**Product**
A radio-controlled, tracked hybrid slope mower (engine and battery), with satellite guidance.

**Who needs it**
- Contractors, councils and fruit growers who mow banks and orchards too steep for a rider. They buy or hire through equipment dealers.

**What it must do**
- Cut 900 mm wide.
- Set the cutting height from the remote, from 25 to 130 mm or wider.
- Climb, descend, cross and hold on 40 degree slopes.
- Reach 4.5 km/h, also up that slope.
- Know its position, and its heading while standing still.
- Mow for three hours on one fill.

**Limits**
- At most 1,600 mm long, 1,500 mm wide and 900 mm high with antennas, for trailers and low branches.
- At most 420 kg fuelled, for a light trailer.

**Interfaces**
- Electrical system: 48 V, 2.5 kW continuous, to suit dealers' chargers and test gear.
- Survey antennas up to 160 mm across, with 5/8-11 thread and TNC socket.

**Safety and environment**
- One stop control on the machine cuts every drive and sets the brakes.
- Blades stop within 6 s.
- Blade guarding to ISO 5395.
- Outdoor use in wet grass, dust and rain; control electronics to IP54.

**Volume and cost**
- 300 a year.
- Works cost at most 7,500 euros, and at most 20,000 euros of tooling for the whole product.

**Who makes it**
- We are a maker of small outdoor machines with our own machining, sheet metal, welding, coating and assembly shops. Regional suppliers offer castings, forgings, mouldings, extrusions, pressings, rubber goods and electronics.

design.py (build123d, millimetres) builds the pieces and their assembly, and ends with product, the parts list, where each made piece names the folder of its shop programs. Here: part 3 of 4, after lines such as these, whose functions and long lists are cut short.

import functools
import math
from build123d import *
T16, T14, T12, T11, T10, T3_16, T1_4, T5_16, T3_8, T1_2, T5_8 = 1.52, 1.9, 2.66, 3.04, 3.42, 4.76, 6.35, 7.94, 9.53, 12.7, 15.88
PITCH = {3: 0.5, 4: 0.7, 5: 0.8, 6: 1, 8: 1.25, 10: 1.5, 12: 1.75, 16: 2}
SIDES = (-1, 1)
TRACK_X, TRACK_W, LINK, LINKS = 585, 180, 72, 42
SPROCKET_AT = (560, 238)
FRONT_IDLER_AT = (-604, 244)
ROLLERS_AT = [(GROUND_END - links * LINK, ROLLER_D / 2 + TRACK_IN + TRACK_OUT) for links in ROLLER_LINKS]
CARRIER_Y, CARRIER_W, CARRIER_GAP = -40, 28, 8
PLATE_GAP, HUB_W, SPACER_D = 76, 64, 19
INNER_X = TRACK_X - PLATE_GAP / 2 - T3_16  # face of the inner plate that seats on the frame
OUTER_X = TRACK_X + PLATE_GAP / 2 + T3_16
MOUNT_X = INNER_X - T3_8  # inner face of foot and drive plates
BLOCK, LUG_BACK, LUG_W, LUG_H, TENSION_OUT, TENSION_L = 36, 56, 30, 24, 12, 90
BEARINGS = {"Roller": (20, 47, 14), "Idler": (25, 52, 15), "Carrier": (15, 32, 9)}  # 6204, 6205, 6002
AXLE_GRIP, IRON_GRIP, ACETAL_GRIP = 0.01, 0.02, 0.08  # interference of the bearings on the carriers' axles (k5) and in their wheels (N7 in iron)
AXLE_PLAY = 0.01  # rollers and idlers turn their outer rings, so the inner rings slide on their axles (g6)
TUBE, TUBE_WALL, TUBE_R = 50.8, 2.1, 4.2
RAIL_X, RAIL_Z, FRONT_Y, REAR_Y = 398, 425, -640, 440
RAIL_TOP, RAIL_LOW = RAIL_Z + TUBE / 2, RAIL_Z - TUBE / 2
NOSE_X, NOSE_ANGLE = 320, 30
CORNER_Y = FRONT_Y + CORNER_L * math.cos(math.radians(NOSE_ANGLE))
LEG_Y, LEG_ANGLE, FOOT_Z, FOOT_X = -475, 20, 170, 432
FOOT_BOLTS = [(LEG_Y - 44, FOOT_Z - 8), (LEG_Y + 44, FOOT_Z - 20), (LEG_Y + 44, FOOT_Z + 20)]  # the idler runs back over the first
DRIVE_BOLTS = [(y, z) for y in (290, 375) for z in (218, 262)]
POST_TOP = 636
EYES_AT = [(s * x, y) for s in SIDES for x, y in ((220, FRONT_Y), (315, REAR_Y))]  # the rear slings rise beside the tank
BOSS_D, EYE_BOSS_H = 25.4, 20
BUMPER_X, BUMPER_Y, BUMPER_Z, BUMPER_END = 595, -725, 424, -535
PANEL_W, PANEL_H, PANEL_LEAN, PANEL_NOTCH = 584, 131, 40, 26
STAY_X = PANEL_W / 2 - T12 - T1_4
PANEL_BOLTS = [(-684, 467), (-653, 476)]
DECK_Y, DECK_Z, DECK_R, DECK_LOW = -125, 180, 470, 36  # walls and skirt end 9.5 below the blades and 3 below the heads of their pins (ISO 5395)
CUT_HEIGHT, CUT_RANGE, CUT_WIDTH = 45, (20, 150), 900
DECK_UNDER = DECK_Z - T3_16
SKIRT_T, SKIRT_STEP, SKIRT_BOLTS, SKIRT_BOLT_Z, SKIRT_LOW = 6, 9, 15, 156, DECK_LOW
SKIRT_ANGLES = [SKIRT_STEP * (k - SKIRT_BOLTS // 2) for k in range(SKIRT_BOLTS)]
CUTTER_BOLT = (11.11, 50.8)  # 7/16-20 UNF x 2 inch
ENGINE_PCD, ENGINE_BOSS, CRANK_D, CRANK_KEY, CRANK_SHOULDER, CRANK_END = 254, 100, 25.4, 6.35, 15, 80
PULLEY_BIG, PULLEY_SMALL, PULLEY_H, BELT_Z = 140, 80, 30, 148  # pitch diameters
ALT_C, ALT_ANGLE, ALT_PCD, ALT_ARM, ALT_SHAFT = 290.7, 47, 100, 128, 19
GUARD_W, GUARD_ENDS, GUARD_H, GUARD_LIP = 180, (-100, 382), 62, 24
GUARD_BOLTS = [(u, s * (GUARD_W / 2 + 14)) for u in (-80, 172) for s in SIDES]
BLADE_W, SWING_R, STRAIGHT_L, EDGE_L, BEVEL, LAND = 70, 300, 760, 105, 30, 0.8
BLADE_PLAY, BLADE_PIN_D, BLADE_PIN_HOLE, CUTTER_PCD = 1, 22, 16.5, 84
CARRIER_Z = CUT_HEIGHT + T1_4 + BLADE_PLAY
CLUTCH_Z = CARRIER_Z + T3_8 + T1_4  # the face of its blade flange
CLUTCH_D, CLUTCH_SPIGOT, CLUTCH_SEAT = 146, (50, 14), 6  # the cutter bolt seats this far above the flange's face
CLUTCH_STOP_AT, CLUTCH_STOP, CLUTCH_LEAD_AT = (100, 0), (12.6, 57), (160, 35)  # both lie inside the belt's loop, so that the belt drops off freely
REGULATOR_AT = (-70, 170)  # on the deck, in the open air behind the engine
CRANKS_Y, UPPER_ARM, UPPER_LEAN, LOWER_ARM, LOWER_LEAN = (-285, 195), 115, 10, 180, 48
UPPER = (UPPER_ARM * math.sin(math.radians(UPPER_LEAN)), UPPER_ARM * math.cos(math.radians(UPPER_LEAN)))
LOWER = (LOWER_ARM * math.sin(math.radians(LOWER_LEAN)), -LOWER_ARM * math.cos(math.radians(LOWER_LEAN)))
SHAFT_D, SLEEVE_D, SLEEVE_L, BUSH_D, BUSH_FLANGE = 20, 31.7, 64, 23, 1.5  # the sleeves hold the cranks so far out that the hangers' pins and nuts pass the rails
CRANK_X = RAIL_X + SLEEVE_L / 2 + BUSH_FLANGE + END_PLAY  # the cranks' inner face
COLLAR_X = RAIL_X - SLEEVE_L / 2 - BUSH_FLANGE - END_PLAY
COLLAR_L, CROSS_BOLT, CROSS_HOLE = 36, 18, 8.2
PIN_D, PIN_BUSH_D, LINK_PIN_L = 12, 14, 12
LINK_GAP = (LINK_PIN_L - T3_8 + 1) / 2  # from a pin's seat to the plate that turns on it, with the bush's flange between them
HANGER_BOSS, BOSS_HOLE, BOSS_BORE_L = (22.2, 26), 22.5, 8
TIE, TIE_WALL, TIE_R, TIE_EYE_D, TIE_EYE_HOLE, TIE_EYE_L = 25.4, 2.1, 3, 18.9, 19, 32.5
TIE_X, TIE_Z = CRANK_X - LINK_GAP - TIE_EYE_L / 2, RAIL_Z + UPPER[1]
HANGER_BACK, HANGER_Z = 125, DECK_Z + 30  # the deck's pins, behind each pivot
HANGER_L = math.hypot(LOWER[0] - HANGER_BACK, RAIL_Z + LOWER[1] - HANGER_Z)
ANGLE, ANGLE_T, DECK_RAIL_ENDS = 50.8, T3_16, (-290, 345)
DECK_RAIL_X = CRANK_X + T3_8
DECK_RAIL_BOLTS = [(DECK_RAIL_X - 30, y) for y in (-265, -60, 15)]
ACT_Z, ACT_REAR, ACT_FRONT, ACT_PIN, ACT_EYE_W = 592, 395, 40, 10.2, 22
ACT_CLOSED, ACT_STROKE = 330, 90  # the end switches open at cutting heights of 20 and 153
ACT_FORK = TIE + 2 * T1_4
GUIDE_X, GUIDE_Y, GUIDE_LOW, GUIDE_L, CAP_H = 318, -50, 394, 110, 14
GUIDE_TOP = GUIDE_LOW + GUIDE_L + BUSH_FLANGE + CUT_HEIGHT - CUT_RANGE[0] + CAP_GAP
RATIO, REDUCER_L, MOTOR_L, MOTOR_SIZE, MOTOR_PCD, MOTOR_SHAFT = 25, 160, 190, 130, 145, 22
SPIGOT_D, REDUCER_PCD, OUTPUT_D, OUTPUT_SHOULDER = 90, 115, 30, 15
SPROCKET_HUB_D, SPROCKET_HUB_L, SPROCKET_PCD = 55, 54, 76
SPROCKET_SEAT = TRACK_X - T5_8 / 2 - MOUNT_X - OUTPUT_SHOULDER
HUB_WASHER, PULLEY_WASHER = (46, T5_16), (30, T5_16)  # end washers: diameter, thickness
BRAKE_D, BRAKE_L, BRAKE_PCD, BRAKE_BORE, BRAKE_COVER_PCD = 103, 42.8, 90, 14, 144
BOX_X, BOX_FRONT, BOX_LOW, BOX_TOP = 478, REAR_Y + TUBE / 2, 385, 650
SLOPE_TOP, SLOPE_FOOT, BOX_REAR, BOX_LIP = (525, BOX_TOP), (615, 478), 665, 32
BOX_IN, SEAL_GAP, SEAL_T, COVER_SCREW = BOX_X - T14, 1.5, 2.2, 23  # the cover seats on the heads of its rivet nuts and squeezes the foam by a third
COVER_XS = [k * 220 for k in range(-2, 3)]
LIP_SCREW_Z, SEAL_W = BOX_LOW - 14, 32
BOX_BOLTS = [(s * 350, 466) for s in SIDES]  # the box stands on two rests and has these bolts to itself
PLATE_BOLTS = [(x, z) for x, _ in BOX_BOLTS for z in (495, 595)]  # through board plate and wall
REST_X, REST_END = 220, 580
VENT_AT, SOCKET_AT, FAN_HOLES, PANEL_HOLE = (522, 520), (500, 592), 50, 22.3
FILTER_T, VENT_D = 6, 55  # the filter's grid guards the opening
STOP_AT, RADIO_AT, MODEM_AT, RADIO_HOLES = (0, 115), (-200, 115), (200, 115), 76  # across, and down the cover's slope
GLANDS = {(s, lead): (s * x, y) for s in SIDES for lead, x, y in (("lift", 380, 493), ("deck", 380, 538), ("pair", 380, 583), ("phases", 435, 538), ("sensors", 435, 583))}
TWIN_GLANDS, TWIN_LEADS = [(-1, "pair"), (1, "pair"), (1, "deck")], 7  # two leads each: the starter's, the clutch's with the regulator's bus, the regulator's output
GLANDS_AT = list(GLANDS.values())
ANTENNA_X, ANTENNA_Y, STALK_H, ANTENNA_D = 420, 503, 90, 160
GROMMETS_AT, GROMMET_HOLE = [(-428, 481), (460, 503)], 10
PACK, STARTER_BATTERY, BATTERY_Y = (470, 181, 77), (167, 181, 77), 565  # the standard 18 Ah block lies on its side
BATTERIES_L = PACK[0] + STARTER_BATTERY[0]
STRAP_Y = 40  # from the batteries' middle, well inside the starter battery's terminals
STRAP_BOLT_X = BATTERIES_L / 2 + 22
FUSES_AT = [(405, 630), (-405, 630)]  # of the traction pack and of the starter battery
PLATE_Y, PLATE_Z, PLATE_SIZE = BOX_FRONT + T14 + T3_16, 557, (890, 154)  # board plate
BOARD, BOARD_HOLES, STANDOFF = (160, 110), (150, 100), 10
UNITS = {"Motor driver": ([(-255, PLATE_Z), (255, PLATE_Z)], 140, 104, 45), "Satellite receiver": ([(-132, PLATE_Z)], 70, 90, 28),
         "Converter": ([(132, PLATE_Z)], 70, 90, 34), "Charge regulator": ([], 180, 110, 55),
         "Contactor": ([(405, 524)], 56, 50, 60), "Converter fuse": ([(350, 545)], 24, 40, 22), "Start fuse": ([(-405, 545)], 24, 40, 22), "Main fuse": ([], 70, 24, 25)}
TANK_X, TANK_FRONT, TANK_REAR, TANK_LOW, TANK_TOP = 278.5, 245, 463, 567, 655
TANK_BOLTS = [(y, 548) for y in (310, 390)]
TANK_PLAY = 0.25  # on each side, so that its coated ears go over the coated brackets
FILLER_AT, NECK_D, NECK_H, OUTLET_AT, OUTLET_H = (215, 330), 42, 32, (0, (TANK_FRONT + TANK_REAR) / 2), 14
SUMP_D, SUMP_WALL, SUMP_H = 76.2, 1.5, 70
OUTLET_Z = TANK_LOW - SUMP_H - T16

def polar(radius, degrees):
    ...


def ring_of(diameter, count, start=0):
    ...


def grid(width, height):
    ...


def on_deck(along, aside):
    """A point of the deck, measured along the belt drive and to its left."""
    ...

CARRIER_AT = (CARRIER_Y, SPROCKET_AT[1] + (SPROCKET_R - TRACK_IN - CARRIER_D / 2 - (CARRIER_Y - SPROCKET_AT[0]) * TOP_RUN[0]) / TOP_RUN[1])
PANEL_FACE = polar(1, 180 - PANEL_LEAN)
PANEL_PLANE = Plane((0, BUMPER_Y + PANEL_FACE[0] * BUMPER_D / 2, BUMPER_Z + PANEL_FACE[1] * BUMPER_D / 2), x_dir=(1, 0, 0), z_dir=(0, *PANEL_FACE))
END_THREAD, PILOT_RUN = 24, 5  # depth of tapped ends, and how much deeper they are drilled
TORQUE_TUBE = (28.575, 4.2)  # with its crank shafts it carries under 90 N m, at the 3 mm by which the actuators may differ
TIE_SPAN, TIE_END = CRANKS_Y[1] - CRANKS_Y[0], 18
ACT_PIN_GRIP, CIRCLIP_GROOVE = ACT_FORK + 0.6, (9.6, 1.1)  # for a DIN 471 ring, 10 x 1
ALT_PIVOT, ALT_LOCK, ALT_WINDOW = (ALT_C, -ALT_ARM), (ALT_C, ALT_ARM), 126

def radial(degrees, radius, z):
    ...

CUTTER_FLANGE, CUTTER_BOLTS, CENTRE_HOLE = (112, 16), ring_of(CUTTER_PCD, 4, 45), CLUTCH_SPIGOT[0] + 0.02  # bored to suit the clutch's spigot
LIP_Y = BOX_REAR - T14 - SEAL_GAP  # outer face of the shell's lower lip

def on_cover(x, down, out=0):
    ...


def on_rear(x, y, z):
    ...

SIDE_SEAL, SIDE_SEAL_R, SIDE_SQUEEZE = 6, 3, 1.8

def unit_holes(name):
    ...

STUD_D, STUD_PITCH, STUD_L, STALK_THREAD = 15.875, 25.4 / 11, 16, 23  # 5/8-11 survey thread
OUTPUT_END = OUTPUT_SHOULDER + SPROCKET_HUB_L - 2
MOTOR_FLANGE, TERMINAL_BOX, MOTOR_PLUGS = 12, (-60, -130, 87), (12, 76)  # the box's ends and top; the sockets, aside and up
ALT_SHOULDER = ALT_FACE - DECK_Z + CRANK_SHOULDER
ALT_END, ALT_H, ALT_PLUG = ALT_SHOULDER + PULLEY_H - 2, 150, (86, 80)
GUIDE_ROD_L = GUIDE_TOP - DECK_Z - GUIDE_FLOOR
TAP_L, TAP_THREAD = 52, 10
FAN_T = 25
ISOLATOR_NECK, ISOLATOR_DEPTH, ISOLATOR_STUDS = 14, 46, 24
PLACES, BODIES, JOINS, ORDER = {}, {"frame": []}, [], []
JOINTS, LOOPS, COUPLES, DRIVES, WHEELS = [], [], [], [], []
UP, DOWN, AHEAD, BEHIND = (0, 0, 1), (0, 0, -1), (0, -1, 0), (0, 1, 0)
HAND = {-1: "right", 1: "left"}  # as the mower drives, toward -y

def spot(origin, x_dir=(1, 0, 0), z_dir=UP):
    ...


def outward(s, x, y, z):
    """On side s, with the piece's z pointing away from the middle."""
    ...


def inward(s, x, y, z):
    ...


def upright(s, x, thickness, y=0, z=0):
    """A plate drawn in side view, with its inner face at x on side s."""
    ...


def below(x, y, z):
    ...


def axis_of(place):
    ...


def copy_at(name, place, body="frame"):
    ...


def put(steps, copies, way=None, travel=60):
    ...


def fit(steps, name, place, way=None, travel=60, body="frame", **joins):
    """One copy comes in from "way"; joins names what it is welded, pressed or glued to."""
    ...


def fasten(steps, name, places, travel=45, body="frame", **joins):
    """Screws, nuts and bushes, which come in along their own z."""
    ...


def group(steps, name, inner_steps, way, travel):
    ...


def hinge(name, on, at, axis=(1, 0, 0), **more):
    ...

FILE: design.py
def weld_frame():
    steps = ORDER
    rear = fit(steps, "Rear rail", spot((RAIL_X, REAR_Y, RAIL_Z), (-1, 0, 0)))
    rails, corners, legs = {}, {}, {}
    for s in SIDES:
        rails[s] = fit(steps, "Side rail", spot((s * RAIL_X, CORNER_Y, RAIL_Z), BEHIND, (0, 0, s)), UP, weld=[rear])
        corners[s] = fit(steps, "Corner rail", spot((s * NOSE_X, FRONT_Y, RAIL_Z), (s * (RAIL_X - NOSE_X), CORNER_Y - FRONT_Y, 0), (0, 0, s)), UP, weld=[rails[s]])
    front = fit(steps, "Front rail", spot((-NOSE_X, FRONT_Y, RAIL_Z)), UP, weld=corners.values())
    for s in SIDES:
        for y in (LEG_Y, REAR_Y):
            down = polar(1, LEG_ANGLE - 90)
            legs[s, y] = fit(steps, "Leg", spot((s * RAIL_X, y, RAIL_LOW), (s * down[0], 0, down[1]), (0, -s, 0)), DOWN, weld=[rails[s]] + [rear] * (y == REAR_Y))
    cross = fit(steps, "Cross tube", spot((-MOUNT_X, REAR_Y, FOOT_Z)), DOWN, weld=[legs[s, REAR_Y] for s in SIDES])
    parts, stays = {}, []
    for s in SIDES:
        out = (s, 0, 0)
        parts["foot", s] = fit(steps, "Foot", spot((s * FOOT_X, LEG_Y, FOOT_Z), out), DOWN, weld=[legs[s, LEG_Y]])
        fit(steps, "Foot plate", upright(s, MOUNT_X, T3_8), out, weld=[parts["foot", s]])
        fit(steps, "Drive plate", upright(s, MOUNT_X, T3_8), out, weld=[cross])
        for y in CRANKS_Y:
            parts["sleeve", s, y] = fit(steps, "Pivot sleeve", inward(s, RAIL_X + SLEEVE_L / 2, y, RAIL_Z), out, 70, weld=[rails[s]])
        arm = fit(steps, "Guide arm", spot((s * (RAIL_X - TUBE / 2), GUIDE_Y, RAIL_Z), (-s, 0, 0)), UP, weld=[rails[s]])
        parts["guide", s] = fit(steps, "Guide sleeve", Pos(s * GUIDE_X, GUIDE_Y, GUIDE_LOW), UP, 70, weld=[arm])
        parts["post", s] = post = fit(steps, "Post", spot((s * RAIL_X, REAR_Y, RAIL_TOP), UP, (1, 0, 0)), UP, weld=[rails[s], rear])
        fit(steps, "Actuator tab", upright(s, TIE_X - T1_4 / 2, T1_4), AHEAD, weld=[post])
        fit(steps, "Box bracket", spot((0, BOX_FRONT - T3_8 * (s < 0), 0), out, (0, -s, 0)), (-s, 0, 0), 30, weld=[post])
        fit(steps, "Tank bracket", upright(s, TANK_X - TANK_PLAY - T1_4, T1_4), UP, weld=[rear])
        fit(steps, "Box rest", upright(s, REST_X, T1_4), DOWN, weld=[rear])
        stays.append(fit(steps, "Bumper stay", upright(s, STAY_X, T1_4), AHEAD, weld=[front]))
    for x, y in EYES_AT:
        fit(steps, "Eye boss", Pos(x, y, RAIL_TOP), UP, weld=[front if y == FRONT_Y else rear])
    bumper = fit(steps, "Bumper", Pos(0, 0, BUMPER_Z), AHEAD, 250, weld=stays)
    fasten(steps, "Bumper plug", [spot((s * BUMPER_X, BUMPER_END, BUMPER_Z), z_dir=BEHIND) for s in SIDES], 20, press=[bumper])
    fasten(steps, "Lifting eye", [Pos(x, y, RAIL_TOP + EYE_BOSS_H) for x, y in EYES_AT])
    for s in SIDES:
        fasten(steps, "Square plug", [inward(s, FOOT_X, LEG_Y, FOOT_Z)], press=[parts["foot", s]])
        fasten(steps, "Square plug", [Pos(s * RAIL_X, REAR_Y, POST_TOP)], press=[parts["post", s]])
        for y in CRANKS_Y:
            for place in (outward(s, RAIL_X + SLEEVE_L / 2, y, RAIL_Z), inward(s, RAIL_X - SLEEVE_L / 2, y, RAIL_Z)):
                fasten(steps, "Shaft bush", [place], 25, press=[parts["sleeve", s, y]])
        for place in (Pos(s * GUIDE_X, GUIDE_Y, GUIDE_LOW + GUIDE_L), below(s * GUIDE_X, GUIDE_Y, GUIDE_LOW)):
            fasten(steps, "Guide bush", [place], 25, press=[parts["guide", s]])


def press_bearing(steps, kind, place, body, wheel_copy, tight_axle=None):
    """A bearing that stands on place and comes in along its z."""
    rings = [copy_at(f"{kind} bearing 2RS inner ring", place), copy_at(f"{kind} bearing 2RS outer ring", place, body)]
    put(steps, rings, axis_of(place), 30)
    JOINS.append([rings[1], wheel_copy, "press"])
    if tight_axle:
        JOINS.append([rings[0], tight_axle, "press"])


def fit_wheel(s, name, piece, kind, at):
    seat, steps = HUB_W / 2 - BEARINGS[kind][2], []
    body = fit(steps, piece, outward(s, TRACK_X, *at), body=name)
    pin = copy_at(f"{kind} axle", outward(s, TRACK_X, *at))
    press_bearing(steps, kind, inward(s, TRACK_X - seat, *at), name, body)
    put(steps, [pin], (s, 0, 0), 80)
    press_bearing(steps, kind, outward(s, TRACK_X + seat, *at), name, body)
    fit(steps, f"{kind} collar", outward(s, TRACK_X - PLATE_GAP / 2 + 0.1, *at), (-s, 0, 0), 15)
    fit(steps, f"{kind} collar", inward(s, TRACK_X + PLATE_GAP / 2 - 0.1, *at), (s, 0, 0), 15)
    group(ORDER, name, steps, (s, 0, 0), 125)
    hinge(name, "frame", (s * TRACK_X, *at))
    return name, body


def build_track_frame(s):
    """Plates, wheels and tensioners of one side. Gives the wheels' joints with their copies."""
    out, hand = (s, 0, 0), HAND[s]
    y, z = FRONT_IDLER_AT
    mounts = FOOT_BOLTS + DRIVE_BOLTS

    def plate_with_lug(name, x, face, way):
        steps = []
        plate = fit(steps, name, upright(s, x, T3_16))
        fit(steps, "Tension lug", spot((s * face, y + LUG_BACK, z), (0, 0, -s * way), BEHIND) * Rot(0, 0, 180), (s * way, 0, 0), weld=[plate])
        return steps

    def tension_block(facing, face, way):
        fit(ORDER, "Tension block", facing(s, face, y, z), (s * way, 0, 0), 45)

    def tension_screw(face, way):
        line = lambda along: spot((s * (face + way * TENSION_OUT), along, z), UP, BEHIND)
        steps = []
        fit(steps, "Tension screw", line(y + BLOCK / 2 + TENSION_L))
        fit(steps, "Nut M10", line(y + LUG_BACK + T1_2), AHEAD, 60)
        group(ORDER, f"{hand} tensioner {way + 2}", steps, BEHIND, 55)

    group(ORDER, f"{hand} inner plate", plate_with_lug("Inner track plate", INNER_X, INNER_X, -1), out, 60)
    # The through bolts stand out of the inner plate as pegs; spacers, wheels and the outer plate slide on to them
    fasten(ORDER, "Bolt M10x110", [inward(s, MOUNT_X, *at) for at in mounts], 115)
    fasten(ORDER, "Bolt M12x100", [inward(s, INNER_X, *at) for at in ROLLERS_AT], 105)
    tension_block(inward, INNER_X, -1)
    fasten(ORDER, "Bolt M12x140", [inward(s, INNER_X - T5_8, y, z)], 145)
    tension_screw(INNER_X, -1)
    fasten(ORDER, "Spacer", [outward(s, TRACK_X, *at) for at in mounts], 100)
    wheels = [fit_wheel(s, f"{hand} front idler", "Idler", "Idler", FRONT_IDLER_AT)]
    wheels += [fit_wheel(s, f"{hand} roller {k + 1}", "Road roller", "Roller", at) for k, at in enumerate(ROLLERS_AT)]
    steps = plate_with_lug("Outer track plate", OUTER_X - T3_16, OUTER_X, 1)
    stub = fit(steps, "Carrier axle", outward(s, OUTER_X, *CARRIER_AT), out, 30)
    fasten(steps, "Bolt M8x20", [inward(s, OUTER_X - T3_16, *CARRIER_AT)])
    group(ORDER, f"{hand} outer plate", steps, out, 60)
    fasten(ORDER, "Flange nut M10", [outward(s, OUTER_X, *at) for at in mounts], 20)
    fasten(ORDER, "Flange nut M12", [outward(s, OUTER_X, *at) for at in ROLLERS_AT], 20)
    tension_block(outward, OUTER_X, 1)
    fasten(ORDER, "Flange nut M12", [outward(s, OUTER_X + T5_8, y, z)], 30)
    tension_screw(OUTER_X, 1)
    name, steps, middle = f"{hand} carrier", [], OUTER_X + CARRIER_GAP + CARRIER_W / 2
    seat = CARRIER_W / 2 - BEARINGS["Carrier"][2]
    roller = fit(steps, "Carrier roller", outward(s, middle, *CARRIER_AT), body=name)
    press_bearing(steps, "Carrier", inward(s, middle - seat, *CARRIER_AT), name, roller, stub)
    press_bearing(steps, "Carrier", outward(s, middle + seat, *CARRIER_AT), name, roller, stub)
    group(ORDER, name, steps, out, 45)
    fasten(ORDER, "Bolt M8x16", [outward(s, middle + CARRIER_W / 2 + 0.2, *CARRIER_AT)])
    hinge(name, "frame", (s * middle, *CARRIER_AT))
    return wheels + [(name, roller)]


def key_in(steps, name, shaft, diameter, depth, middle, body, seat):
    """A key in the +x side of the shaft that stands at "shaft"."""
    place = shaft * spot((diameter / 2 - depth, 0, middle), UP, (1, 0, 0))
    return fit(steps, name, place, axis_of(place), 12, body, press=[seat])


def build_track_drive(s, wheels):
    out, back, hand = (s, 0, 0), (-s, 0, 0), HAND[s]
    name, rotor_body = f"{hand} sprocket", f"{hand} rotor"
    face = outward(s, MOUNT_X, *SPROCKET_AT)
    shaft = face * Rot(0, 0, 90 - 90 * s)  # on both sides its key, and with it a tooth, points to the rear
    flange = face * Pos(0, 0, -REDUCER_L)
    tail = flange * Pos(0, 0, -MOTOR_L) * Rot(0, 180, 0)
    motor = []
    stator, rotor = copy_at("Motor stator", flange), copy_at("Motor rotor", flange, rotor_body)
    put(motor, [stator, rotor])
    key_in(motor, "Key 6x6x20", flange, MOTOR_SHAFT, 3.5, 28, rotor_body, rotor)
    key_in(motor, "Key 5x5x16", flange, BRAKE_BORE, 3, -MOTOR_L - 11, rotor_body, rotor)
    put(motor, [copy_at("Brake body", tail), copy_at("Brake disc", tail, rotor_body)], back, 40)
    fasten(motor, "Thread-locked cap screw M5x50", [tail * Pos(x, y, BRAKE_L) for x, y in ring_of(BRAKE_PCD, 3, 90)], 55)
    fit(motor, "Brake cover", tail, back)
    fasten(motor, "Thread-locked cap screw M5x12", [tail * Pos(x, y, 3) for x, y in ring_of(BRAKE_COVER_PCD, 4)], 15)
    housing, output, sun = copy_at("Reducer housing", face), copy_at("Reducer output", shaft, name), copy_at("Reducer input", face, rotor_body)
    put(motor, [housing, output, sun], out, 60)
    fasten(motor, "Thread-locked cap screw M8x25", [flange * Pos(x, y, -MOTOR_FLANGE) * Rot(0, 180, 0) for x, y in ring_of(MOTOR_PCD, 4, 45)], 30)
    group(ORDER, f"{hand} geared motor", motor, back, 85)
    fasten(ORDER, "Bolt M10x25", [face * Pos(x, y, T3_8) for x, y in ring_of(REDUCER_PCD, 6)])
    key_in(ORDER, "Key 8x7x40", shaft, OUTPUT_D, 4, OUTPUT_SHOULDER + 25, name, output)
    hub, steps = shaft * Pos(0, 0, OUTPUT_SHOULDER), []
    fit(steps, "Sprocket hub", hub, body=name)
    sprocket = fit(steps, "Sprocket", hub * Pos(0, 0, SPROCKET_SEAT), out, 40, name)
    fasten(steps, "Thread-locked cap screw M10x30", [hub * Pos(x, y, SPROCKET_SEAT + T5_8) for x, y in ring_of(SPROCKET_PCD, 5)], body=name)
    group(ORDER, name, steps, out, 70)
    fit(ORDER, "Hub washer", hub * Pos(0, 0, SPROCKET_HUB_L), out, 15, name)
    fasten(ORDER, "Bolt M12x25", [hub * Pos(0, 0, SPROCKET_HUB_L + HUB_WASHER[1])], body=name)
    track = copy_at("Track", upright(1, s * TRACK_X, 0))
    for body in (name, rotor_body):
        hinge(body, "frame", (s * TRACK_X, *SPROCKET_AT))
    COUPLES.append({"follows": rotor_body, "drive": name, "ratio": RATIO, "between": [sun, output], "unit": True})
    COUPLES.extend({"follows": joint, "drive": name, "between": [copy, sprocket], "belt": track} for joint, copy in wheels)
    # Fuelled, a slope of 40 degrees takes 137 N m to climb and 123 to hold. The motor gives 7.2 x 25 x 0.85 at 60 A and 5.1 km/h; the brake holds 175
    DRIVES.append({"joint": name, "by": [stator, rotor], "rated": 153, "peak": 255, "speed": 792, "brake": True})
    WHEELS.append([name, sprocket])
    return track


ENGINE = Pos(0, DECK_Y, DECK_Z)
BELT_LINE = ENGINE * Rot(0, 0, ALT_ANGLE)
ALTERNATOR = BELT_LINE * Pos(ALT_C, 0, T1_4)
FLIP = Rot(180, 0, 0)

def build_deck():
    steps, deck = [], {"body": "deck"}
    under = lambda x, y, drop=0: below(x, y + DECK_Y, DECK_UNDER - drop)
    top = fit(steps, "Deck top", Pos(0, DECK_Y, DECK_UNDER), **deck)
    nose = Pos(0, DECK_Y) * Rot(0, 0, -90)
    wall = fit(steps, "Deck wall", nose, DOWN, weld=[top], **deck)
    fit(steps, "Rear deck wall", nose * Rot(0, 0, 180), DOWN, weld=[top, wall], **deck)
    fit(steps, "Clutch stop", BELT_LINE * Pos(*CLUTCH_STOP_AT, -1 - CLUTCH_STOP[1]), DOWN, weld=[top], **deck)
    fasten(steps, "Deck grommet", [BELT_LINE * Pos(*CLUTCH_LEAD_AT)], 10, snap=[top], **deck)
    fasten(steps, "Clinch nut M6", [BELT_LINE * Pos(*at) for at in GUARD_BOLTS], 10, press=[top], **deck)
    for s in SIDES:
        weldment = []
        rail = fit(weldment, f"{HAND[s].title()} deck rail", spot((s * DECK_RAIL_X, 0, DECK_Z), (0, s, 0)), **deck)
        fasten(weldment, "Hanger boss", [outward(s, DECK_RAIL_X, y + HANGER_BACK, HANGER_Z) for y in CRANKS_Y], 30, weld=[rail], **deck)
        group(steps, f"{HAND[s]} deck rail", weldment, UP, 60)
        fasten(steps, "Bolt M10x20", [Pos(s * x, y, DECK_Z + ANGLE_T) for x, y in DECK_RAIL_BOLTS], **deck)
        fasten(steps, "Flange nut M10", [below(s * x, y, DECK_UNDER) for x, y in DECK_RAIL_BOLTS], 20, **deck)
    regulator = Pos(*REGULATOR_AT, DECK_Z)
    fit(steps, "Charge regulator", regulator, UP, 20, **deck)
    fasten(steps, "Pan screw M4x16", [regulator * Pos(*hole, 4) for hole in unit_holes("Charge regulator")], 20, **deck)
    fasten(steps, "Lock nut M4", [regulator * Pos(*hole, -T3_16) * FLIP for hole in unit_holes("Charge regulator")], 10, **deck)
    engine = [copy_at(name, ENGINE, "deck") for name in ("Engine crankcase", "Engine shroud", "Rocker cover", "Carburettor", "Air cleaner", "Silencer", "Starter motor", "Dipstick")]
    crank = copy_at("Engine crankshaft", ENGINE, "cutter")
    put(steps, engine + [crank], UP, 100)
    fasten(steps, "Bolt M10x25", [under(x, y) for x, y in ring_of(ENGINE_PCD, 4, 45)], **deck)
    key_in(steps, "Crankshaft key", ENGINE, CRANK_D, 3.6, -47, "cutter", crank)
    pulley_z = DECK_Z - CRANK_SHOULDER - PULLEY_H
    big = fit(steps, "Engine pulley", Pos(0, DECK_Y, pulley_z), DOWN, 70, "cutter")

    unit, spin = [], {"body": "alternator"}
    rotor = copy_at("Alternator rotor", ALTERNATOR, "alternator")
    put(unit, [copy_at("Alternator stator", ALTERNATOR, "deck"), rotor])
    fit(unit, "Alternator plate", ALTERNATOR * Pos(0, 0, -T1_4), DOWN, **deck)
    fasten(unit, "Bolt M8x20", [ALTERNATOR * Pos(x, y, -T1_4) * FLIP for x, y in ring_of(ALT_PCD, 4, 45)], **deck)
    key_in(unit, "Key 6x6x20", ALTERNATOR, ALT_SHAFT, 3.5, -ALT_SHOULDER - 14, "alternator", rotor)
    foot = ALTERNATOR * Pos(0, 0, -ALT_SHOULDER - PULLEY_H)
    small = fit(unit, "Alternator pulley", foot, DOWN, 35, **spin)
    fit(unit, "Pulley washer", foot * FLIP, DOWN, 10, **spin)
    fasten(unit, "Bolt M8x20", [foot * Pos(0, 0, -PULLEY_WASHER[1]) * FLIP], **spin)
    group(steps, "alternator", unit, UP, 70)
    fasten(steps, "Bolt M10x25", [BELT_LINE * Pos(*at, T1_4) for at in (ALT_PIVOT, ALT_LOCK)], **deck)
    fasten(steps, "Flange nut M10", [under(*on_deck(*at)) for at in (ALT_PIVOT, ALT_LOCK)], 20, **deck)
    belt = copy_at("V-belt", BELT_LINE * Pos(0, 0, BELT_Z - DECK_Z), "deck")
    steps.append({"put": [belt], "in_place": "wound"})  # rolled over the rims with the alternator swung in
    flange = Pos(0, DECK_Y, CLUTCH_Z)
    put(steps, [copy_at("Clutch field", flange * Rot(0, 0, ALT_ANGLE), "deck"), copy_at("Clutch rotor", flange, "cutter"), copy_at("Clutch output", flange, "cutter")], DOWN, 45)
    fasten(steps, "Cutter bolt", [flange * Pos(0, 0, CLUTCH_SEAT) * FLIP], 75, "cutter")
    fit(steps, "Belt guard", BELT_LINE * Pos(0, 0, -T3_16 - GUARD_H), DOWN, 125, **deck)
    fasten(steps, "Bolt M6x12", [under(*on_deck(*at), T14) for at in GUARD_BOLTS], **deck)

    rotor_steps, cutter = [], {"body": "cutter"}
    fit(steps, "Straight blade", flange * Pos(0, 0, -T1_4) * Rot(0, 0, 90), DOWN, 30, **cutter)
    fit(rotor_steps, "Blade carrier", Pos(0, DECK_Y, CARRIER_Z), **cutter)
    for k, turn in enumerate((0, 180)):
        pivot, name = Pos(0, DECK_Y, CARRIER_Z) * Rot(0, 0, turn) * Pos(SWING_R, 0), f"swing blade {k + 1}"
        fit(rotor_steps, "Swing blade", pivot * Pos(0, 0, CUT_HEIGHT + BLADE_PLAY / 2 - CARRIER_Z), DOWN, 20, name)
        fit(rotor_steps, "Blade pin", pivot, DOWN, 50, **cutter)
        fasten(rotor_steps, "Lock nut M16", [pivot * Pos(0, 0, T3_8)], 30, **cutter)
        hinge(name, "cutter", tuple(pivot.position), UP, holds_by="load")
    group(steps, "cutter", rotor_steps, DOWN, 60)
    fasten(steps, "Bolt M10x30", [below(x, y + DECK_Y, CARRIER_Z) for x, y in CUTTER_BOLTS], **cutter)
    fit(steps, "Skirt", nose, AHEAD, **deck)
    for angle in SKIRT_ANGLES:
        fasten(steps, "Skirt bolt", [nose * radial(angle, DECK_R, SKIRT_BOLT_Z)], 22, **deck)
        fasten(steps, "Lock nut M6", [nose * radial(angle, DECK_R - T11 - 0.02, SKIRT_BOLT_Z) * FLIP], 12, **deck)
    group(ORDER, "mowing deck", steps, DOWN, 400)  # the frame is lowered over it by its lifting eyes

    JOINTS.append({"name": "deck", "type": "slide", "on": "frame", "moves": "deck", "at": (GUIDE_X, GUIDE_Y, RAIL_Z), "axis": UP, "range": [h - CUT_HEIGHT for h in CUT_RANGE]})
    hinge("cutter", "deck", (0, DECK_Y, DECK_Z), DOWN)  # the engine turns it clockwise only, seen from above
    hinge("alternator", "deck", tuple(ALTERNATOR.position), DOWN)
    COUPLES.append({"follows": "alternator", "drive": "cutter", "between": [small, big], "belt": belt})
    # The engine is governed to 2040 rpm, which keeps the blade tips at 96 m/s. The clutch's brake stops the blades (0.36 kg m2) from there in 3.2 s; on a strike the clutch slips at a quarter of what twists the crankshaft
    DRIVES.append({"joint": "cutter", "by": [engine[0], crank], "rated": 43, "peak": 45, "speed": 12240, "brake": True})
    for s in SIDES:
        fit(ORDER, "Guide foot", Pos(s * GUIDE_X, GUIDE_Y, DECK_Z), UP, 20, **deck)
        fit(ORDER, "Guide rod", Pos(s * GUIDE_X, GUIDE_Y, GUIDE_TOP - GUIDE_ROD_L / 2), UP, GUIDE_ROD_L, **deck)
        fasten(ORDER, "Bolt M10x30", [below(s * GUIDE_X, GUIDE_Y, DECK_UNDER)], 35, **deck)
        fit(ORDER, "Guide cap", Pos(s * GUIDE_X, GUIDE_Y, GUIDE_TOP), UP, 20, **deck)
        fasten(ORDER, "Bolt M10x30", [Pos(s * GUIDE_X, GUIDE_Y, GUIDE_TOP + CAP_H)], **deck)


def hanger_pin(place, body):
    """A shoulder screw through a bell crank, locked by a nut behind."""
    fasten(ORDER, "Hanger pin", [place], 50, body)
    fasten(ORDER, "Thin nut M10", [place * Pos(0, 0, -T3_8) * FLIP], 100, body)


def clevis(s, y, body):
    head = outward(s, TIE_X + ACT_FORK / 2, y, ACT_Z)
    fasten(ORDER, "Actuator pin", [head], 50, body)
    fasten(ORDER, "Circlip", [head * Pos(0, 0, -ACT_PIN_GRIP - 0.05) * FLIP], 10, body)


def build_lift():
    fit(ORDER, "Torque tube", outward(1, -COLLAR_X, CRANKS_Y[1], RAIL_Z), UP, body="rear cranks")
    hinge("rear cranks", "frame", (0, CRANKS_Y[1], RAIL_Z), range=CRANK_RANGE)
    for s in SIDES:
        out, hand = (s, 0, 0), HAND[s]
        cranks = (f"{hand} front crank", "rear cranks")
        hinge(cranks[0], "frame", (s * RAIL_X, CRANKS_Y[0], RAIL_Z), range=CRANK_RANGE)
        for y, body, end in zip(CRANKS_Y, cranks, ("front", "rear")):
            steps = []
            crank = fit(steps, "Bell crank", upright(s, CRANK_X, T3_8, y, RAIL_Z), body=body)
            fit(steps, "Crank shaft", outward(s, CRANK_X, y, RAIL_Z), (-s, 0, 0), 25, body, weld=[crank])
            fasten(steps, "Pin bush", [inward(s, CRANK_X, y + UPPER[0], TIE_Z)], 12, body, press=[crank])
            group(ORDER, f"{hand} {end} bell crank", steps, out, 110)
            if end == "front":
                fit(ORDER, "Shaft collar", inward(s, COLLAR_X, y, RAIL_Z), (-s, 0, 0), 40, body)
            across = s * (COLLAR_X - CROSS_BOLT)
            fasten(ORDER, "Cap screw M8x40", [Pos(across, y, RAIL_Z + TORQUE_TUBE[0] / 2)], body=body)
            fasten(ORDER, "Lock nut M8", [below(across, y, RAIL_Z - TORQUE_TUBE[0] / 2)], 15, body)

            name, steps = f"{hand} {end} hanger", []
            upper, lower = (y + LOWER[0], RAIL_Z + LOWER[1]), (y + HANGER_BACK, HANGER_Z)
            face = DECK_RAIL_X + LINK_GAP
            hanger = fit(steps, "Hanger", spot((s * face, *upper), (0, lower[0] - upper[0], lower[1] - upper[1]), out), body=name)
            fasten(steps, "Pin bush", [inward(s, face, *at) for at in (upper, lower)], 12, name, press=[hanger])
            group(ORDER, name, steps, out, 20)
            hanger_pin(outward(s, DECK_RAIL_X, *upper), body)
            fasten(ORDER, "Deck pin", [outward(s, DECK_RAIL_X - BOSS_BORE_L, *lower)], 50, "deck")
            hinge(name, body, (s * face, *upper), range=HANGER_RANGE)
            LOOPS.append({"between": [name, "deck"], "at": (s * face, *lower), "axis": (1, 0, 0)})

        name, steps, eyes = f"{hand} tie rod", [], [y + UPPER[0] for y in CRANKS_Y]
        rod = fit(steps, "Tie rod", spot((s * TIE_X, eyes[0] - TIE_END, TIE_Z), BEHIND, (1, 0, 0)), body=name)
        for y in eyes:
            fit(steps, "Tie rod eye", outward(s, TIE_X, y, TIE_Z), out, 35, name, weld=[rod])
        for x, way in ((TIE_X + TIE / 2, out), (TIE_X - TIE / 2 - T1_4, (-s, 0, 0))):
            fit(steps, "Tie rod cheek", upright(s, x, T1_4, ACT_FRONT, TIE_Z), way, 20, name, weld=[rod])
        group(ORDER, name, steps, UP, 80)
        fasten(ORDER, "Tie rod pin", [outward(s, CRANK_X - LINK_GAP, y, TIE_Z) for y in eyes], 50, name)
        hinge(name, "rear cranks", (s * CRANK_X, eyes[1], TIE_Z), range=[-CRANK_RANGE[1], -CRANK_RANGE[0]])
        LOOPS.append({"between": [name, cranks[0]], "at": (s * CRANK_X, eyes[0], TIE_Z), "axis": (1, 0, 0)})


def fit_actuators():
    for s in SIDES:
        hand = HAND[s]
        name, rod_body, rear = f"{hand} actuator", f"{hand} lift", Pos(s * TIE_X, ACT_REAR, ACT_Z)
        case = [copy_at(piece, rear, name) for piece in (f"{hand.title()} actuator drive", "Actuator tube", "Actuator cap")]
        rod = copy_at("Actuator rod", Pos(s * TIE_X, ACT_FRONT, ACT_Z), rod_body)
        put(ORDER, case + [rod], UP, 80)
        clevis(s, ACT_REAR, name)
        clevis(s, ACT_FRONT, f"{hand} tie rod")
        hinge(name, "frame", tuple(rear.position), range=ACTUATOR_SWING)
        JOINTS.append({"name": rod_body, "type": "slide", "on": name, "moves": rod_body, "at": tuple(rear.position), "axis": AHEAD, "range": LIFT_RANGE})
        LOOPS.append({"between": [rod_body, f"{hand} tie rod"], "at": (s * TIE_X, ACT_FRONT, ACT_Z), "axis": (1, 0, 0)})
        # Each actuator has its own bridge: the controller slows the one that leads, and stops both if their potentiometers differ by 3 mm
        DRIVES.append({"joint": rod_body, "by": [case[0], rod], "rated": 3000, "peak": 4000, "speed": 7, "brake": True})


def build_tank():
    steps = []
    bottom = fit(steps, "Tank bottom", Pos())
    sump = fit(steps, "Tank sump", Pos(*OUTLET_AT, TANK_LOW - SUMP_H), DOWN, weld=[bottom])
    floor = fit(steps, "Sump floor", Pos(*OUTLET_AT, OUTLET_Z), DOWN, weld=[sump])
    fit(steps, "Tank outlet", below(*OUTLET_AT, OUTLET_Z), DOWN, weld=[floor])
    top = fit(steps, "Tank top", Pos(), UP, 100, weld=[bottom])
    fit(steps, "Filler neck", Pos(*FILLER_AT, TANK_TOP), UP, weld=[top])
    for s in SIDES:
        fit(steps, "Tank end", upright(s, TANK_X, T12), (s, 0, 0), weld=[top, bottom])
    fasten(steps, "Fuel tap", [below(*OUTLET_AT, OUTLET_Z - OUTLET_H)], 30)
    fasten(steps, "Fuel cap", [Pos(*FILLER_AT, TANK_TOP + NECK_H)], 25)
    group(ORDER, "fuel tank", steps, UP, 160)
    for s in SIDES:
        fasten(ORDER, "Thread-locked screw M6x10", [outward(s, TANK_X + T12, *at) for at in TANK_BOLTS], 20)


BOX_FLOOR = BOX_LOW + T14
PACK_X, STARTER_BATTERY_X = (BATTERIES_L - PACK[0]) / 2, (STARTER_BATTERY[0] - BATTERIES_L) / 2


def on_plate(x, z, out=0):
    return on_rear(x, PLATE_Y + out, z)


def build_box():
    steps = []
    shell = fit(steps, "Box shell", Pos())
    sides = {s: fit(steps, "Box side", upright(s, BOX_IN, T14), (s, 0, 0), weld=[shell]) for s in SIDES}
    ledges = {s: fit(steps, "Seal ledge", upright(s, BOX_IN - T5_16, T5_16), (-s, 0, 0), 20, weld=[sides[s]]) for s in SIDES}
    fasten(steps, "Cable gland", [below(x, y, BOX_LOW) for lead, (x, y) in GLANDS.items() if lead not in TWIN_GLANDS], 15)
    fasten(steps, "Twin gland", [below(*GLANDS[lead], BOX_LOW) for lead in TWIN_GLANDS], 15)
    fasten(steps, "Gland nut", [Pos(x, y, BOX_FLOOR) for x, y in GLANDS_AT], 15)
    fasten(steps, "Main fuse", [Pos(x, y, BOX_FLOOR) for x, y in FUSES_AT], 20)
    ears = [(x, y + v) for x, y in FUSES_AT for _, v in unit_holes("Main fuse")]
    fasten(steps, "Pan screw M4x12", [Pos(x, y, BOX_FLOOR + 4) for x, y in ears], 35)
    fasten(steps, "Lock nut M4", [below(x, y, BOX_LOW) for x, y in ears], 10)
    fasten(steps, "Grommet", [Pos(x, y, BOX_TOP) for x, y in GROMMETS_AT], 10, snap=[shell])
    for s in SIDES:
        foot = Pos(s * ANTENNA_X, ANTENNA_Y, BOX_TOP)
        fit(steps, "Antenna stalk", foot, UP, 20)
        fit(steps, "Stalk plate", foot * Pos(0, 0, -T14 - T3_16), DOWN, 80)
        fasten(steps, "Bolt M10x25", [foot * Pos(0, 0, -T14 - T3_16) * FLIP], 70)
    fasten(steps, "Rivet nut", [on_cover(x, COVER_SCREW, -T14 - SEAL_GAP) for x in COVER_XS], 25, crimp=[shell])  # the setting tool folds each neck behind the sheet
    fasten(steps, "Rivet nut", [on_rear(x, LIP_Y, LIP_SCREW_Z) for x in COVER_XS], 25, crimp=[shell])
    group(ORDER, "control box", steps, UP, 270)
    fasten(ORDER, "Bolt M8x16", [on_plate(x, z, -T3_16) for x, z in BOX_BOLTS], 200)

    steps = []
    fit(steps, "Board plate", on_plate(0, PLATE_Z, -T3_16))
    for name, (places, *_) in UNITS.items():
        for x, z in places:
            fit(steps, name, on_plate(x, z), BEHIND, 20)
            fasten(steps, "Pan screw M4x8", [on_plate(x, z, 4) * Pos(*hole) for hole in unit_holes(name)], 12)
    corners = [on_plate(0, PLATE_Z) * Pos(*hole) for hole in grid(*BOARD_HOLES)]
    fasten(steps, "Standoff", corners, 10)
    fit(steps, "Controller board", on_plate(0, PLATE_Z, STANDOFF), BEHIND, 20)
    fasten(steps, "Pan screw M3x6", [corner * Pos(0, 0, STANDOFF + 1.6) for corner in corners], 10)
    ORDER.extend([{"group": "board plate", "steps": steps}, {"put": ["@board plate"], "path": [(0, 10, 0), (0, 0, -34), (0, 220, 0)]}])
    fasten(ORDER, "Bolt M8x16", [on_plate(x, z) for x, z in PLATE_BOLTS], 200)
    for s in SIDES:
        back = (-s, 0, 0)
        ORDER.append({"put": [copy_at("Fan", inward(s, BOX_IN, *VENT_AT))], "path": [(-s * 9, 0, 0), (0, 200, 0)]})  # the left one blows in, the right one out
        fit(ORDER, "Vent filter", outward(s, BOX_X, *VENT_AT), (s, 0, 0), 15)
        holes = [(VENT_AT[0] + u, VENT_AT[1] + v) for u, v in grid(FAN_HOLES, FAN_HOLES)]
        fasten(ORDER, "Pan screw M4x40", [outward(s, BOX_X + FILTER_T, *at) for at in holes], 45)
        fasten(ORDER, "Lock nut M4", [inward(s, BOX_IN - FAN_T, *at) for at in holes], 8)
        fit(ORDER, "Side gasket", upright(s, BOX_IN - SIDE_SEAL, SIDE_SEAL), back, 15, glue=[sides[s], ledges[s]])
    fasten(ORDER, "Charge socket", [outward(-1, BOX_X, *SOCKET_AT)], 30)
    fasten(ORDER, "Charge socket nut", [inward(-1, BOX_IN, *SOCKET_AT)], 25)
    ORDER.append({"put": [copy_at("Isolator", outward(1, BOX_IN, *SOCKET_AT))], "path": [(-24, 0, 0), (0, 0, -6), (0, 220, 0)]})
    fasten(ORDER, "Isolator nut", [outward(1, BOX_X, *SOCKET_AT)], 15)
    fasten(ORDER, "Isolator key", [outward(1, BOX_IN, *SOCKET_AT)], 20)

    def strap(s):
        steps, place = [], Pos(0, BATTERY_Y + s * STRAP_Y, BOX_FLOOR) * Rot(0, 0, 90 - 90 * s)
        hoop = fit(steps, "Battery strap", place)
        fasten(steps, "Clinch nut M6", [place * Pos(k * STRAP_BOLT_X, 0, T12) for k in SIDES], 10, press=[hoop])
        group(ORDER, f"battery strap {s + 2}", steps, BEHIND, 200)
        fasten(ORDER, "Bolt M6x12", [below(k * STRAP_BOLT_X, BATTERY_Y + s * STRAP_Y, BOX_LOW) for k in SIDES], 45)

    strap(-1)
    fit(ORDER, "Traction pack", Pos(PACK_X, BATTERY_Y, BOX_FLOOR), BEHIND, 200)
    fit(ORDER, "Starter battery", Pos(STARTER_BATTERY_X, BATTERY_Y, BOX_FLOOR), BEHIND, 200)
    strap(1)
    for place in (on_cover(0, COVER_SCREW, -T14 - SEAL_GAP), on_rear(0, LIP_Y, LIP_SCREW_Z)):
        fasten(ORDER, "Cover gasket", [place], 15, glue=[shell])

    steps = []
    fit(steps, "Box cover", Pos())
    stop = on_cover(*STOP_AT)
    put(steps, [copy_at("Stop button body", stop), copy_at("Stop button head", stop)], axis_of(stop), 20)
    fasten(steps, "Stop button nut", [stop * Pos(0, 0, -T14) * FLIP], 15)
    fit(steps, "Stop button contacts", stop, axis_of(stop * FLIP), 15)
    for name, radio in (("Radio receiver", on_cover(*RADIO_AT)), ("Correction modem", on_cover(*MODEM_AT))):
        fasten(steps, name, [radio], 15)
        fasten(steps, "Pan screw M4x12", [radio * Pos(s * RADIO_HOLES / 2, 0, 4) for s in SIDES], 15)
        fasten(steps, "Lock nut M4", [radio * Pos(s * RADIO_HOLES / 2, 0, -T14) * FLIP for s in SIDES], 10)
    group(ORDER, "box cover", steps, axis_of(stop), 90)
    fasten(ORDER, "Thread-locked screw M6x16", [on_cover(x, COVER_SCREW) for x in COVER_XS], 15)
    fasten(ORDER, "Thread-locked screw M6x16", [on_rear(x, BOX_REAR, LIP_SCREW_Z) for x in COVER_XS], 15)
    for s in SIDES:
        put(ORDER, [copy_at(name, ANTENNAS[s]) for name in ("Antenna base", "Antenna dome")], UP, 25)


def fit_name_panel():
    fit(ORDER, "Name panel", PANEL_PLANE.location, (0, *PANEL_FACE), 100)
    for s in SIDES:
        fasten(ORDER, "Thread-locked screw M6x10", [outward(s, PANEL_W / 2, *at) for at in PANEL_BOLTS], 15)


def linkage(turn):
    """With the cranks turned from the drawn pose: the deck's rise, the hangers' and actuators' swing, the rods' travel."""
    lower, upper = (Vector(*arm).rotate(Axis.Z, turn) for arm in (LOWER, UPPER))
    lean = lambda y: math.degrees(math.asin((HANGER_BACK - y) / HANGER_L))
    rod = Vector(ACT_REAR - ACT_FRONT + UPPER[0] - upper.X, UPPER[1] - upper.Y)
    return (RAIL_Z + lower.Y - math.sqrt(HANGER_L ** 2 - (HANGER_BACK - lower.X) ** 2) - HANGER_Z, lean(lower.X) - lean(LOWER[0]) - turn,
            math.degrees(math.atan2(rod.Y, rod.X)), rod.length - ACT_REAR + ACT_FRONT)


CRANK_RANGE = [min((k / 50 for k in range(-800, 2000)), key=lambda turn: abs(linkage(turn)[0] + CUT_HEIGHT - height)) for height in CUT_RANGE]
HANGER_RANGE, LIFT_RANGE = (sorted(round(linkage(turn)[k], 2) for turn in CRANK_RANGE) for k in (1, 3))
ACTUATOR_SWING = [round(linkage(UPPER_LEAN)[2], 2), round(max(linkage(turn)[2] for turn in CRANK_RANGE), 2)]
ANTENNAS = {-1: Pos(-ANTENNA_X, ANTENNA_Y, BOX_TOP + STALK_H) * Rot(0, 0, -110), 1: Pos(ANTENNA_X, ANTENNA_Y, BOX_TOP + STALK_H)}


def lay_out():
    weld_frame()
    tracks = [build_track_drive(s, build_track_frame(s)) for s in SIDES]
    build_deck()
    build_lift()
    ORDER.extend({"put": [track], "in_place": "wound"} for track in tracks)  # with the tensioners run back, each endless track is hung on its sprocket and lifted over the idler
    build_tank()
    fit_actuators()
    build_box()
    fit_name_panel()


def copies(name, piece):
    return [place * piece for place in PLACES[name]]


# ---------------------------------------------------------------- Materials, finishes and bought parts

S235, S355, DC01, FREE, C45, WEAR = "mild steel S235", "structural steel S355", "steel DC01", "free-cutting steel 11SMnPb30", "steel C45", "wear steel 450 HB"
BLACK, ORANGE, ZINC = "#1c2026 paint", "#e8551e paint", "zinc steel"
MADE = [
    (S235, BLACK, "Side rail, Corner rail, Front rail, Rear rail, Leg, Foot, Cross tube, Post, Guide arm, Foot plate, Pivot sleeve, Guide sleeve, Eye boss, Actuator tab, Box bracket, "
                  "Tank bracket, Bumper stay, Inner track plate, Outer track plate, Tension lug, Bell crank, Tie rod, Tie rod eye, Tie rod cheek, Hanger, "
                  "Left deck rail, Right deck rail, Alternator plate, Filler neck, Tank outlet, Seal ledge, Hanger boss, Box rest, Tank sump"),
    (S355, BLACK, "Drive plate, Bumper, Crank shaft, Torque tube, Shaft collar"),
    (S235, ORANGE, "Deck top, Deck wall, Rear deck wall, Clutch stop"),
    (S235, ZINC, "Tension block, Stalk plate"),
    (S355, ZINC, "Hub washer, Pulley washer"),
    (DC01, BLACK, "Belt guard, Tank top, Tank bottom, Tank end, Sump floor, Box shell, Box side, Box cover, Battery strap"),
    (DC01, "#a9abb3 paint", "Name panel"),
    (FREE, ZINC, "Spacer, Roller axle, Idler axle, Roller collar, Idler collar, Carrier axle, Guide cap, Actuator pin, Guide foot"),
    (C45, ZINC, "Sprocket hub, Engine pulley, Alternator pulley"),
    ("alloy steel 42CrMo4", ZINC, "Blade pin"),
    (WEAR, BLACK, "Sprocket, Blade carrier, Straight blade, Swing blade"),
    ("cast iron", BLACK, "Road roller, Idler"),
    ("acetal (POM)", "black plastic", "Carrier roller"),
    ("rubber EPDM", "black rubber", "Skirt"),
    ("foam", "black foam", "Cover gasket, Side gasket"),
    ("aluminium 5052-H32", "aluminium", "Board plate"),
    ("aluminium 6061-T6", "aluminium", "Antenna stalk"),
    ("FR4", "green plastic", "Controller board"),
]
PIECES = {name: {"folder": name.lower().replace(" ", "_"), "material": material, "finish": finish} for material, finish, names in MADE for name in names.split(", ")}


def thread(male, d, start, end, at=(0, 0), pitch=None):
    return {"male": male, "d": d, "pitch": pitch or PITCH[d], "from": (*at, start), "to": (*at, end)}


def buy(unit, *parts):
    """The parts of one bought unit: name, material, finish, grams and, if it has any, threads."""
    for name, material, finish, grams, *threads in parts:
        PIECES[name] = {"bought": unit, "material": material, "finish": finish, "grams": grams, **({"threads": threads} if threads else {})}


STEEL, ALU, NYLON, DARK = "steel", "aluminium", "PA6", "black plastic"
buy("rubber track 180 x 72 x 42, an endless belt with steel cords and cores", ("Track", "rubber", "black rubber", 29000))
buy("planetary reducer 25:1, two stages, 300 N m, with output bearings and lip seal",
    ("Reducer housing", ALU, BLACK, 4300, *[thread(False, 10, 0, -20, at) for at in ring_of(REDUCER_PCD, 6)], *[thread(False, 8, -REDUCER_L, 18 - REDUCER_L, at) for at in ring_of(MOTOR_PCD, 4, 45)]),
    ("Reducer output", STEEL, "bright steel", 2300, thread(False, 12, OUTPUT_END, OUTPUT_END - 28)), ("Reducer input", STEEL, "bright steel", 1400))
buy("brushless motor 48 V, 2.5 kW, 3300 rpm, 7.2 N m, with Hall sensors and encoder, IP65",
    ("Motor stator", ALU, BLACK, 6300, *[thread(False, 5, -MOTOR_L, 12 - MOTOR_L, at) for at in ring_of(BRAKE_PCD, 3, 90) + ring_of(BRAKE_COVER_PCD, 4)]),
    ("Motor rotor", STEEL, "bright steel", 2700), ("Brake cover", ALU, BLACK, 270))
buy("spring-applied brake 7 N m, 24 V, bore 14, 103 x 42.8", ("Brake body", STEEL, ZINC, 1356), ("Brake disc", STEEL, "black linings", 144))
buy("vertical-shaft petrol motor: single-cylinder four-stroke engine 608 cc, 16 kW, 43 N m, electric start, governed to at most 2040 rpm, with pulse fuel pump, automatic choke, pressure lubrication, speed sensor and oil switch",
    ("Engine crankcase", ALU, "#5d656c paint", 23000, *[thread(False, 10, 0, 23, at) for at in ring_of(ENGINE_PCD, 4, 45)]),
    ("Engine crankshaft", STEEL, "bright steel", 11000, thread(False, CUTTER_BOLT[0], -CRANK_END, 30 - CRANK_END, pitch=1.27)),
    ("Engine shroud", "PA6-GF30", "#2b2e33 plastic", 1400), ("Rocker cover", STEEL, ZINC, 300), ("Carburettor", ALU, "#6c757b paint", 600), ("Air cleaner", "PA6-GF30", DARK, 600),
    ("Silencer", STEEL, BLACK, 2800), ("Starter motor", STEEL, BLACK, 2200), ("Dipstick", "PA6-GF30", "#6f7468 plastic", 100))
buy("electromagnetic blade clutch with spring-applied brake 24 V 60 W, slips at 170 N m, brakes with 24 N m, for a 1 inch shaft, with blade flange",
    ("Clutch field", STEEL, ZINC, 1250), ("Clutch rotor", STEEL, ZINC, 1150), ("Clutch output", STEEL, ZINC, 1700, *[thread(False, 10, 0, CUTTER_FLANGE[1], at) for at in CUTTER_BOLTS]))
buy("permanent-magnet alternator 48 V, 2.5 kW at 5250 rpm, three-phase",
    ("Alternator stator", ALU, BLACK, 4200, *[thread(False, 8, 0, 17, at) for at in ring_of(ALT_PCD, 4, 45)]), ("Alternator rotor", STEEL, "bright steel", 2100, thread(False, 8, -ALT_END, 20 - ALT_END)))
buy("cogged V-belt AX, 13 x 8, inside length 900", ("V-belt", "rubber", "black rubber", 97))
buy(f"electric linear actuator 24 V, 3000 N, 7 mm/s, stroke {ACT_STROKE}, self-locking, with end switches and potentiometer, IP65",
    ("Left actuator drive", ALU, "#30343a paint", 1150), ("Right actuator drive", ALU, "#30343a paint", 1150), ("Actuator tube", ALU, ALU, 450), ("Actuator cap", NYLON, DARK, 25), ("Actuator rod", "stainless steel", "chrome", 480))
buy("hard-chromed guide shaft 20 f7, quenched and tempered 42CrMo4, both ends tapped M10", ("Guide rod", STEEL, "chrome", 835, *[thread(False, 10, s * GUIDE_ROD_L / 2, s * (GUIDE_ROD_L / 2 - END_THREAD)) for s in SIDES]))
buy("RTK survey antenna, 160 mm, 5/8-11 thread, TNC socket, IP67", ("Antenna base", ALU, "#c9cbd0 paint", 280, thread(False, STUD_D, 0, STUD_L + 4, pitch=STUD_PITCH)), ("Antenna dome", "ASA", "white plastic", 120))
buy("fuel cap M42 x 2 with its gasket and a two-way breather valve that relieves at 5 kPa and shuts when overturned", ("Fuel cap", NYLON, "#2b2e33 plastic", 35, thread(False, NECK_D, -19, 0, pitch=2)))
buy("fuel tap with filter, M12 x 1.5, sealing ring, barb and clip for 6 mm hose", ("Fuel tap", "zinc", ZINC, 70, thread(True, 12, 0, -TAP_THREAD, pitch=1.5)))
buy("high-rate LiFePO4 battery 48 V 20 Ah of 16 power pouch cells, 150 A steady, 200 A for 10 s, charges at 60 A, with protection circuit, thermistor, CAN and a fused charging port",
    ("Traction pack", "ABS", "#22406e plastic", 10300))
buy("sealed lead-acid starter battery 12 V 18 Ah, 181 x 77 x 167, with terminal boots", ("Starter battery", "ABS", DARK, 5400))
buy("brushless motor driver 48 V, 100 A peak, CAN, with brake output", ("Motor driver", ALU, ALU, 900))
buy("dual-antenna RTK satellite receiver and navigation controller 24 V 5 W, CAN", ("Satellite receiver", ALU, "blue paint", 220))
buy("DC-DC converter 48 V to 24 V, 20 A", ("Converter", ALU, ALU, 380))
buy("potted three-phase rectifier and charge regulator 48 V 50 A in a finned case, current set over CAN, IP67", ("Charge regulator", ALU, "black anodised aluminium", 1500))
buy("DC contactor 200 A, coil 24 V with suppressor, with precharge resistor", ("Contactor", "PBT-GF30", DARK, 380))
buy("MIDI fuse 125 A 58 V in its covered holder", ("Main fuse", "PBT-GF30", DARK, 60))
buy("blade fuse 15 A 58 V in a screw-down holder", ("Converter fuse", "PBT-GF30", DARK, 18))
buy("blade fuse 7.5 A in a screw-down holder", ("Start fuse", "PBT-GF30", DARK, 18))
buy("radio receiver 2.4 GHz, 5 V, with built-in aerial and base gasket, IP67", ("Radio receiver", "ASA", DARK, 55))
buy("LTE modem for RTK corrections and status, 5 V, serial, with built-in aerial and base gasket, IP67", ("Correction modem", "ASA", DARK, 70))
buy("axial fan 60 x 60 x 25, 24 V 2 W, IP55", ("Fan", "PBT-GF30", DARK, 55))
buy("fan filter 60 x 60 with its mat, IP54", ("Vent filter", NYLON, DARK, 9))
PANEL_THREAD, PANEL_NUT = thread(True, 22, -0.5, -13, pitch=1.5), thread(False, 22, 0, 6, pitch=1.5)
buy("charge socket 48 V 10 A, 22 mm, with cap", ("Charge socket", NYLON, "#50555c plastic", 25, PANEL_THREAD), ("Charge socket nut", NYLON, DARK, 4, PANEL_NUT))
buy("battery isolator key switch 48 V 150 A, 22 mm", ("Isolator", NYLON, DARK, 110, thread(True, 22, 0.5, ISOLATOR_NECK, pitch=1.5)), ("Isolator key", NYLON, "red plastic", 8), ("Isolator nut", NYLON, DARK, 4, PANEL_NUT))
buy("emergency stop mushroom button for a 22 mm hole, latching, 2 NC, IP65", ("Stop button body", NYLON, DARK, 14, PANEL_THREAD), ("Stop button head", NYLON, "red plastic", 14),
    ("Stop button nut", NYLON, "grey plastic", 4, PANEL_NUT), ("Stop button contacts", NYLON, "grey plastic", 28))
buy("nylon cable gland M20 x 1.5 with lock nut, for 6 to 13 mm, IP68", ("Cable gland", NYLON, DARK, 13, thread(True, 20, 0, -9, pitch=1.5)), ("Gland nut", NYLON, DARK, 2, thread(False, 20, 0, 6, pitch=1.5)))
buy("nylon cable gland M20 x 1.5 with a sealing insert for two 6 mm leads, IP68", ("Twin gland", NYLON, DARK, 14, thread(True, 20, 0, -9, pitch=1.5)))
buy("sealing rubber grommet, bore 4.5, for a 10 mm hole, 2 mm panel", ("Grommet", "rubber", "black rubber", 0.5))
buy("sealing rubber grommet, bore 4.5, for a 10 mm hole, 5 mm panel", ("Deck grommet", "rubber", "black rubber", 0.8))
buy("ribbed end plug for 1 5/8 inch round tube", ("Bumper plug", "polyethylene", DARK, 8))
buy("ribbed end plug for 2 inch square tube", ("Square plug", "polyethylene", DARK, 13))
buy("flanged plain bush 20 x 23 x 21.5, flange 30, plastic", ("Shaft bush", "filled pa6 with solid lubricant", "dark grey plastic", 3.7))
buy("flanged composite bush 20 x 23 x 21.5, flange 30", ("Guide bush", "mild steel strip with sintered bronze and PTFE lining", "tin-plated steel", 19.6))
buy("flanged plain bush 12 x 14 x 9, flange 20, plastic", ("Pin bush", "filled pa6 with solid lubricant", "dark grey plastic", 0.8))
buy("circlip for a 10 mm shaft, DIN 471, zinc flake", ("Circlip", "spring steel", ZINC, 0.4))
buy("eye bolt DIN580 M10, 230 kg, steel C15E, zinc-plated", ("Lifting eye", STEEL, ZINC, 93, thread(True, 10, 0, -17)))
buy("hex flange bolt 7/16-20 UNF x 2 inch, grade 8, with thread lock", ("Cutter bolt", STEEL, ZINC, 56, thread(True, CUTTER_BOLT[0], -22, -CUTTER_BOLT[1], pitch=1.27)))
buy("hex flange bolt M6 x 12 with a collar 9 x 5, class 8.8, zinc plated", ("Skirt bolt", STEEL, ZINC, 10, thread(True, 6, -1.5, -12)))
buy("closed-end blind rivet nut M6, flat head, sheet 0.5-3, steel", ("Rivet nut", "zinc steel", ZINC, 7, thread(False, 6, -4, -15)))
buy("hexagon standoff M3 x 10, male-female, brass", ("Standoff", "brass", "brass", 2, thread(True, 3, 0, -4), thread(False, 3, STANDOFF, STANDOFF - 6)))
for d, grams in ((10, 13), (12, 20)):
    buy(f"serrated flange nut M{d}, class 8, zinc plated, DIN 6923", (f"Flange nut M{d}", STEEL, ZINC, grams, thread(False, d, 0, d)))
buy("parallel key 1/4 x 1/4 inch x 55, steel C45", ("Crankshaft key", C45, "bright steel", 17))
for width, height, length in ((8, 7, 40), (6, 6, 20), (5, 5, 16)):
    buy(f"parallel key DIN6885 A {width} x {height} x {length}, steel C45", (f"Key {width}x{height}x{length}", C45, "bright steel", round(width * height * length * 0.0075, 1)))
for name, length, grams in (("Tie rod pin", LINK_PIN_L, 33), ("Hanger pin", LINK_PIN_L, 33), ("Deck pin", LINK_PIN_L + BOSS_BORE_L, 40)):
    buy(f"shoulder screw 12 x {length}, M10, ISO 7379, 12.9, zinc flake, with thread lock", (name, STEEL, ZINC, grams, thread(True, 10, -3, -16)))
for d, length, grams in ((6, 12, 7.5), (8, 16, 15.5), (8, 20, 17), (10, 20, 27), (10, 25, 30), (10, 30, 33), (12, 25, 46)):
    buy(f"hex flange bolt M{d} x {length}, class 8.8, zinc plated, DIN 6921, with thread lock", (f"Bolt M{d}x{length}", STEEL, ZINC, grams, thread(True, d, -2 * PITCH[d], -length)))
for d, length, threaded, grams in ((10, 110, 26, 80), (12, 100, 30, 110), (12, 140, 36, 145)):
    buy(f"hex flange bolt M{d} x {length}, class 8.8, zinc plated, DIN 6921", (f"Bolt M{d}x{length}", STEEL, ZINC, grams, thread(True, d, threaded - length, -length)))
for kind, number in (("Roller", 6204), ("Idler", 6205), ("Carrier", 6002)):
    PIECES.update({f"{kind} bearing 2RS {part} ring": {"bought": f"BEARING {number}"} for part in ("inner", "outer")})
for kind, standard, sizes in (("Cap screw", "ISO4762", "M8x40"), ("Thread-locked cap screw", "ISO4762", "M5x12 M5x50 M8x25 M10x30"), ("Thread-locked screw", "ISO7380", "M6x10 M6x16"),
                              ("Pan screw", "ISO7045", "M3x6 M4x8 M4x12 M4x16 M4x40"), ("Nut", "ISO4032", "M10"), ("Thin nut", "ISO4035", "M10"), ("Lock nut", "ISO10511", "M4 M6 M8 M16"), ("Clinch nut", "CLINCH", "M6")):
    PIECES.update({f"{kind} {size}": {"bought": f"{standard} {size}", "finish": ZINC} for size in sizes.split()})
PIECES["Tension lug"]["threads"] = [thread(False, 10, 0, T1_2, (0, TENSION_OUT))]
PIECES["Tension screw"] = {"bought": f"ISO4017 M10x{TENSION_L}", "finish": ZINC}
for name in ("V-belt", "Grommet", "Deck grommet", "Circlip"):
    PIECES[name]["flexible"] = True


def seats(diameter, places, band):
    return {"general": "ISO 2768-mK", "features": [{"at": (diameter / 2, 0, z), "size": band, "ra": 1.6} for z in places]}

TOLERANCES = {name: seats(-bore, [10], "H7") for name, bore in (("Sprocket hub", OUTPUT_D), ("Engine pulley", CRANK_D), ("Alternator pulley", ALT_SHAFT))}
for name, kind in (("Road roller", "Roller"), ("Idler", "Idler")):
    middles = [s * (HUB_W - BEARINGS[kind][2]) / 2 for s in SIDES]
    TOLERANCES[name] = seats(BEARINGS[kind][1] - IRON_GRIP, middles, "JS7")
    TOLERANCES[f"{kind} axle"] = seats(BEARINGS[kind][0] - AXLE_PLAY, middles, "js6")


# ---------------------------------------------------------------- Cables and the fuel hose

UNDER_TUBE = 280  # the deck's leads cross under the torque tube at this height, and clear it with the deck up


def run(d, body, *corners):
    """Points and headings along straight runs that are joined by bends of 3.2 diameters."""
    corners = [Vector(corner) for corner in corners]
    ways = [(b - a).normalized() for a, b in zip(corners, corners[1:])]
    points = [(corners[0], ways[0])]
    for corner, before, after in zip(corners[1:], ways, ways[1:]):
        back = 3.2 * d * math.tan(math.radians(before.get_angle(after)) / 2)
        points += [(corner - before * back, before), (corner + after * back, after)]
    return [[body, tuple(round(v, 1) for v in point), tuple(round(v, 3) for v in way)] for point, way in points + [(corners[-1], ways[-1])]]


def cable(d, colour, *corners, then=None):
    """A cable that is tied along the frame; "then" names the body and the run at the other end of its slack loop."""
    return {"d": d, "finish": f"{colour} rubber", "through": run(d, "frame", *corners) + (run(d, *then) if then else [])}
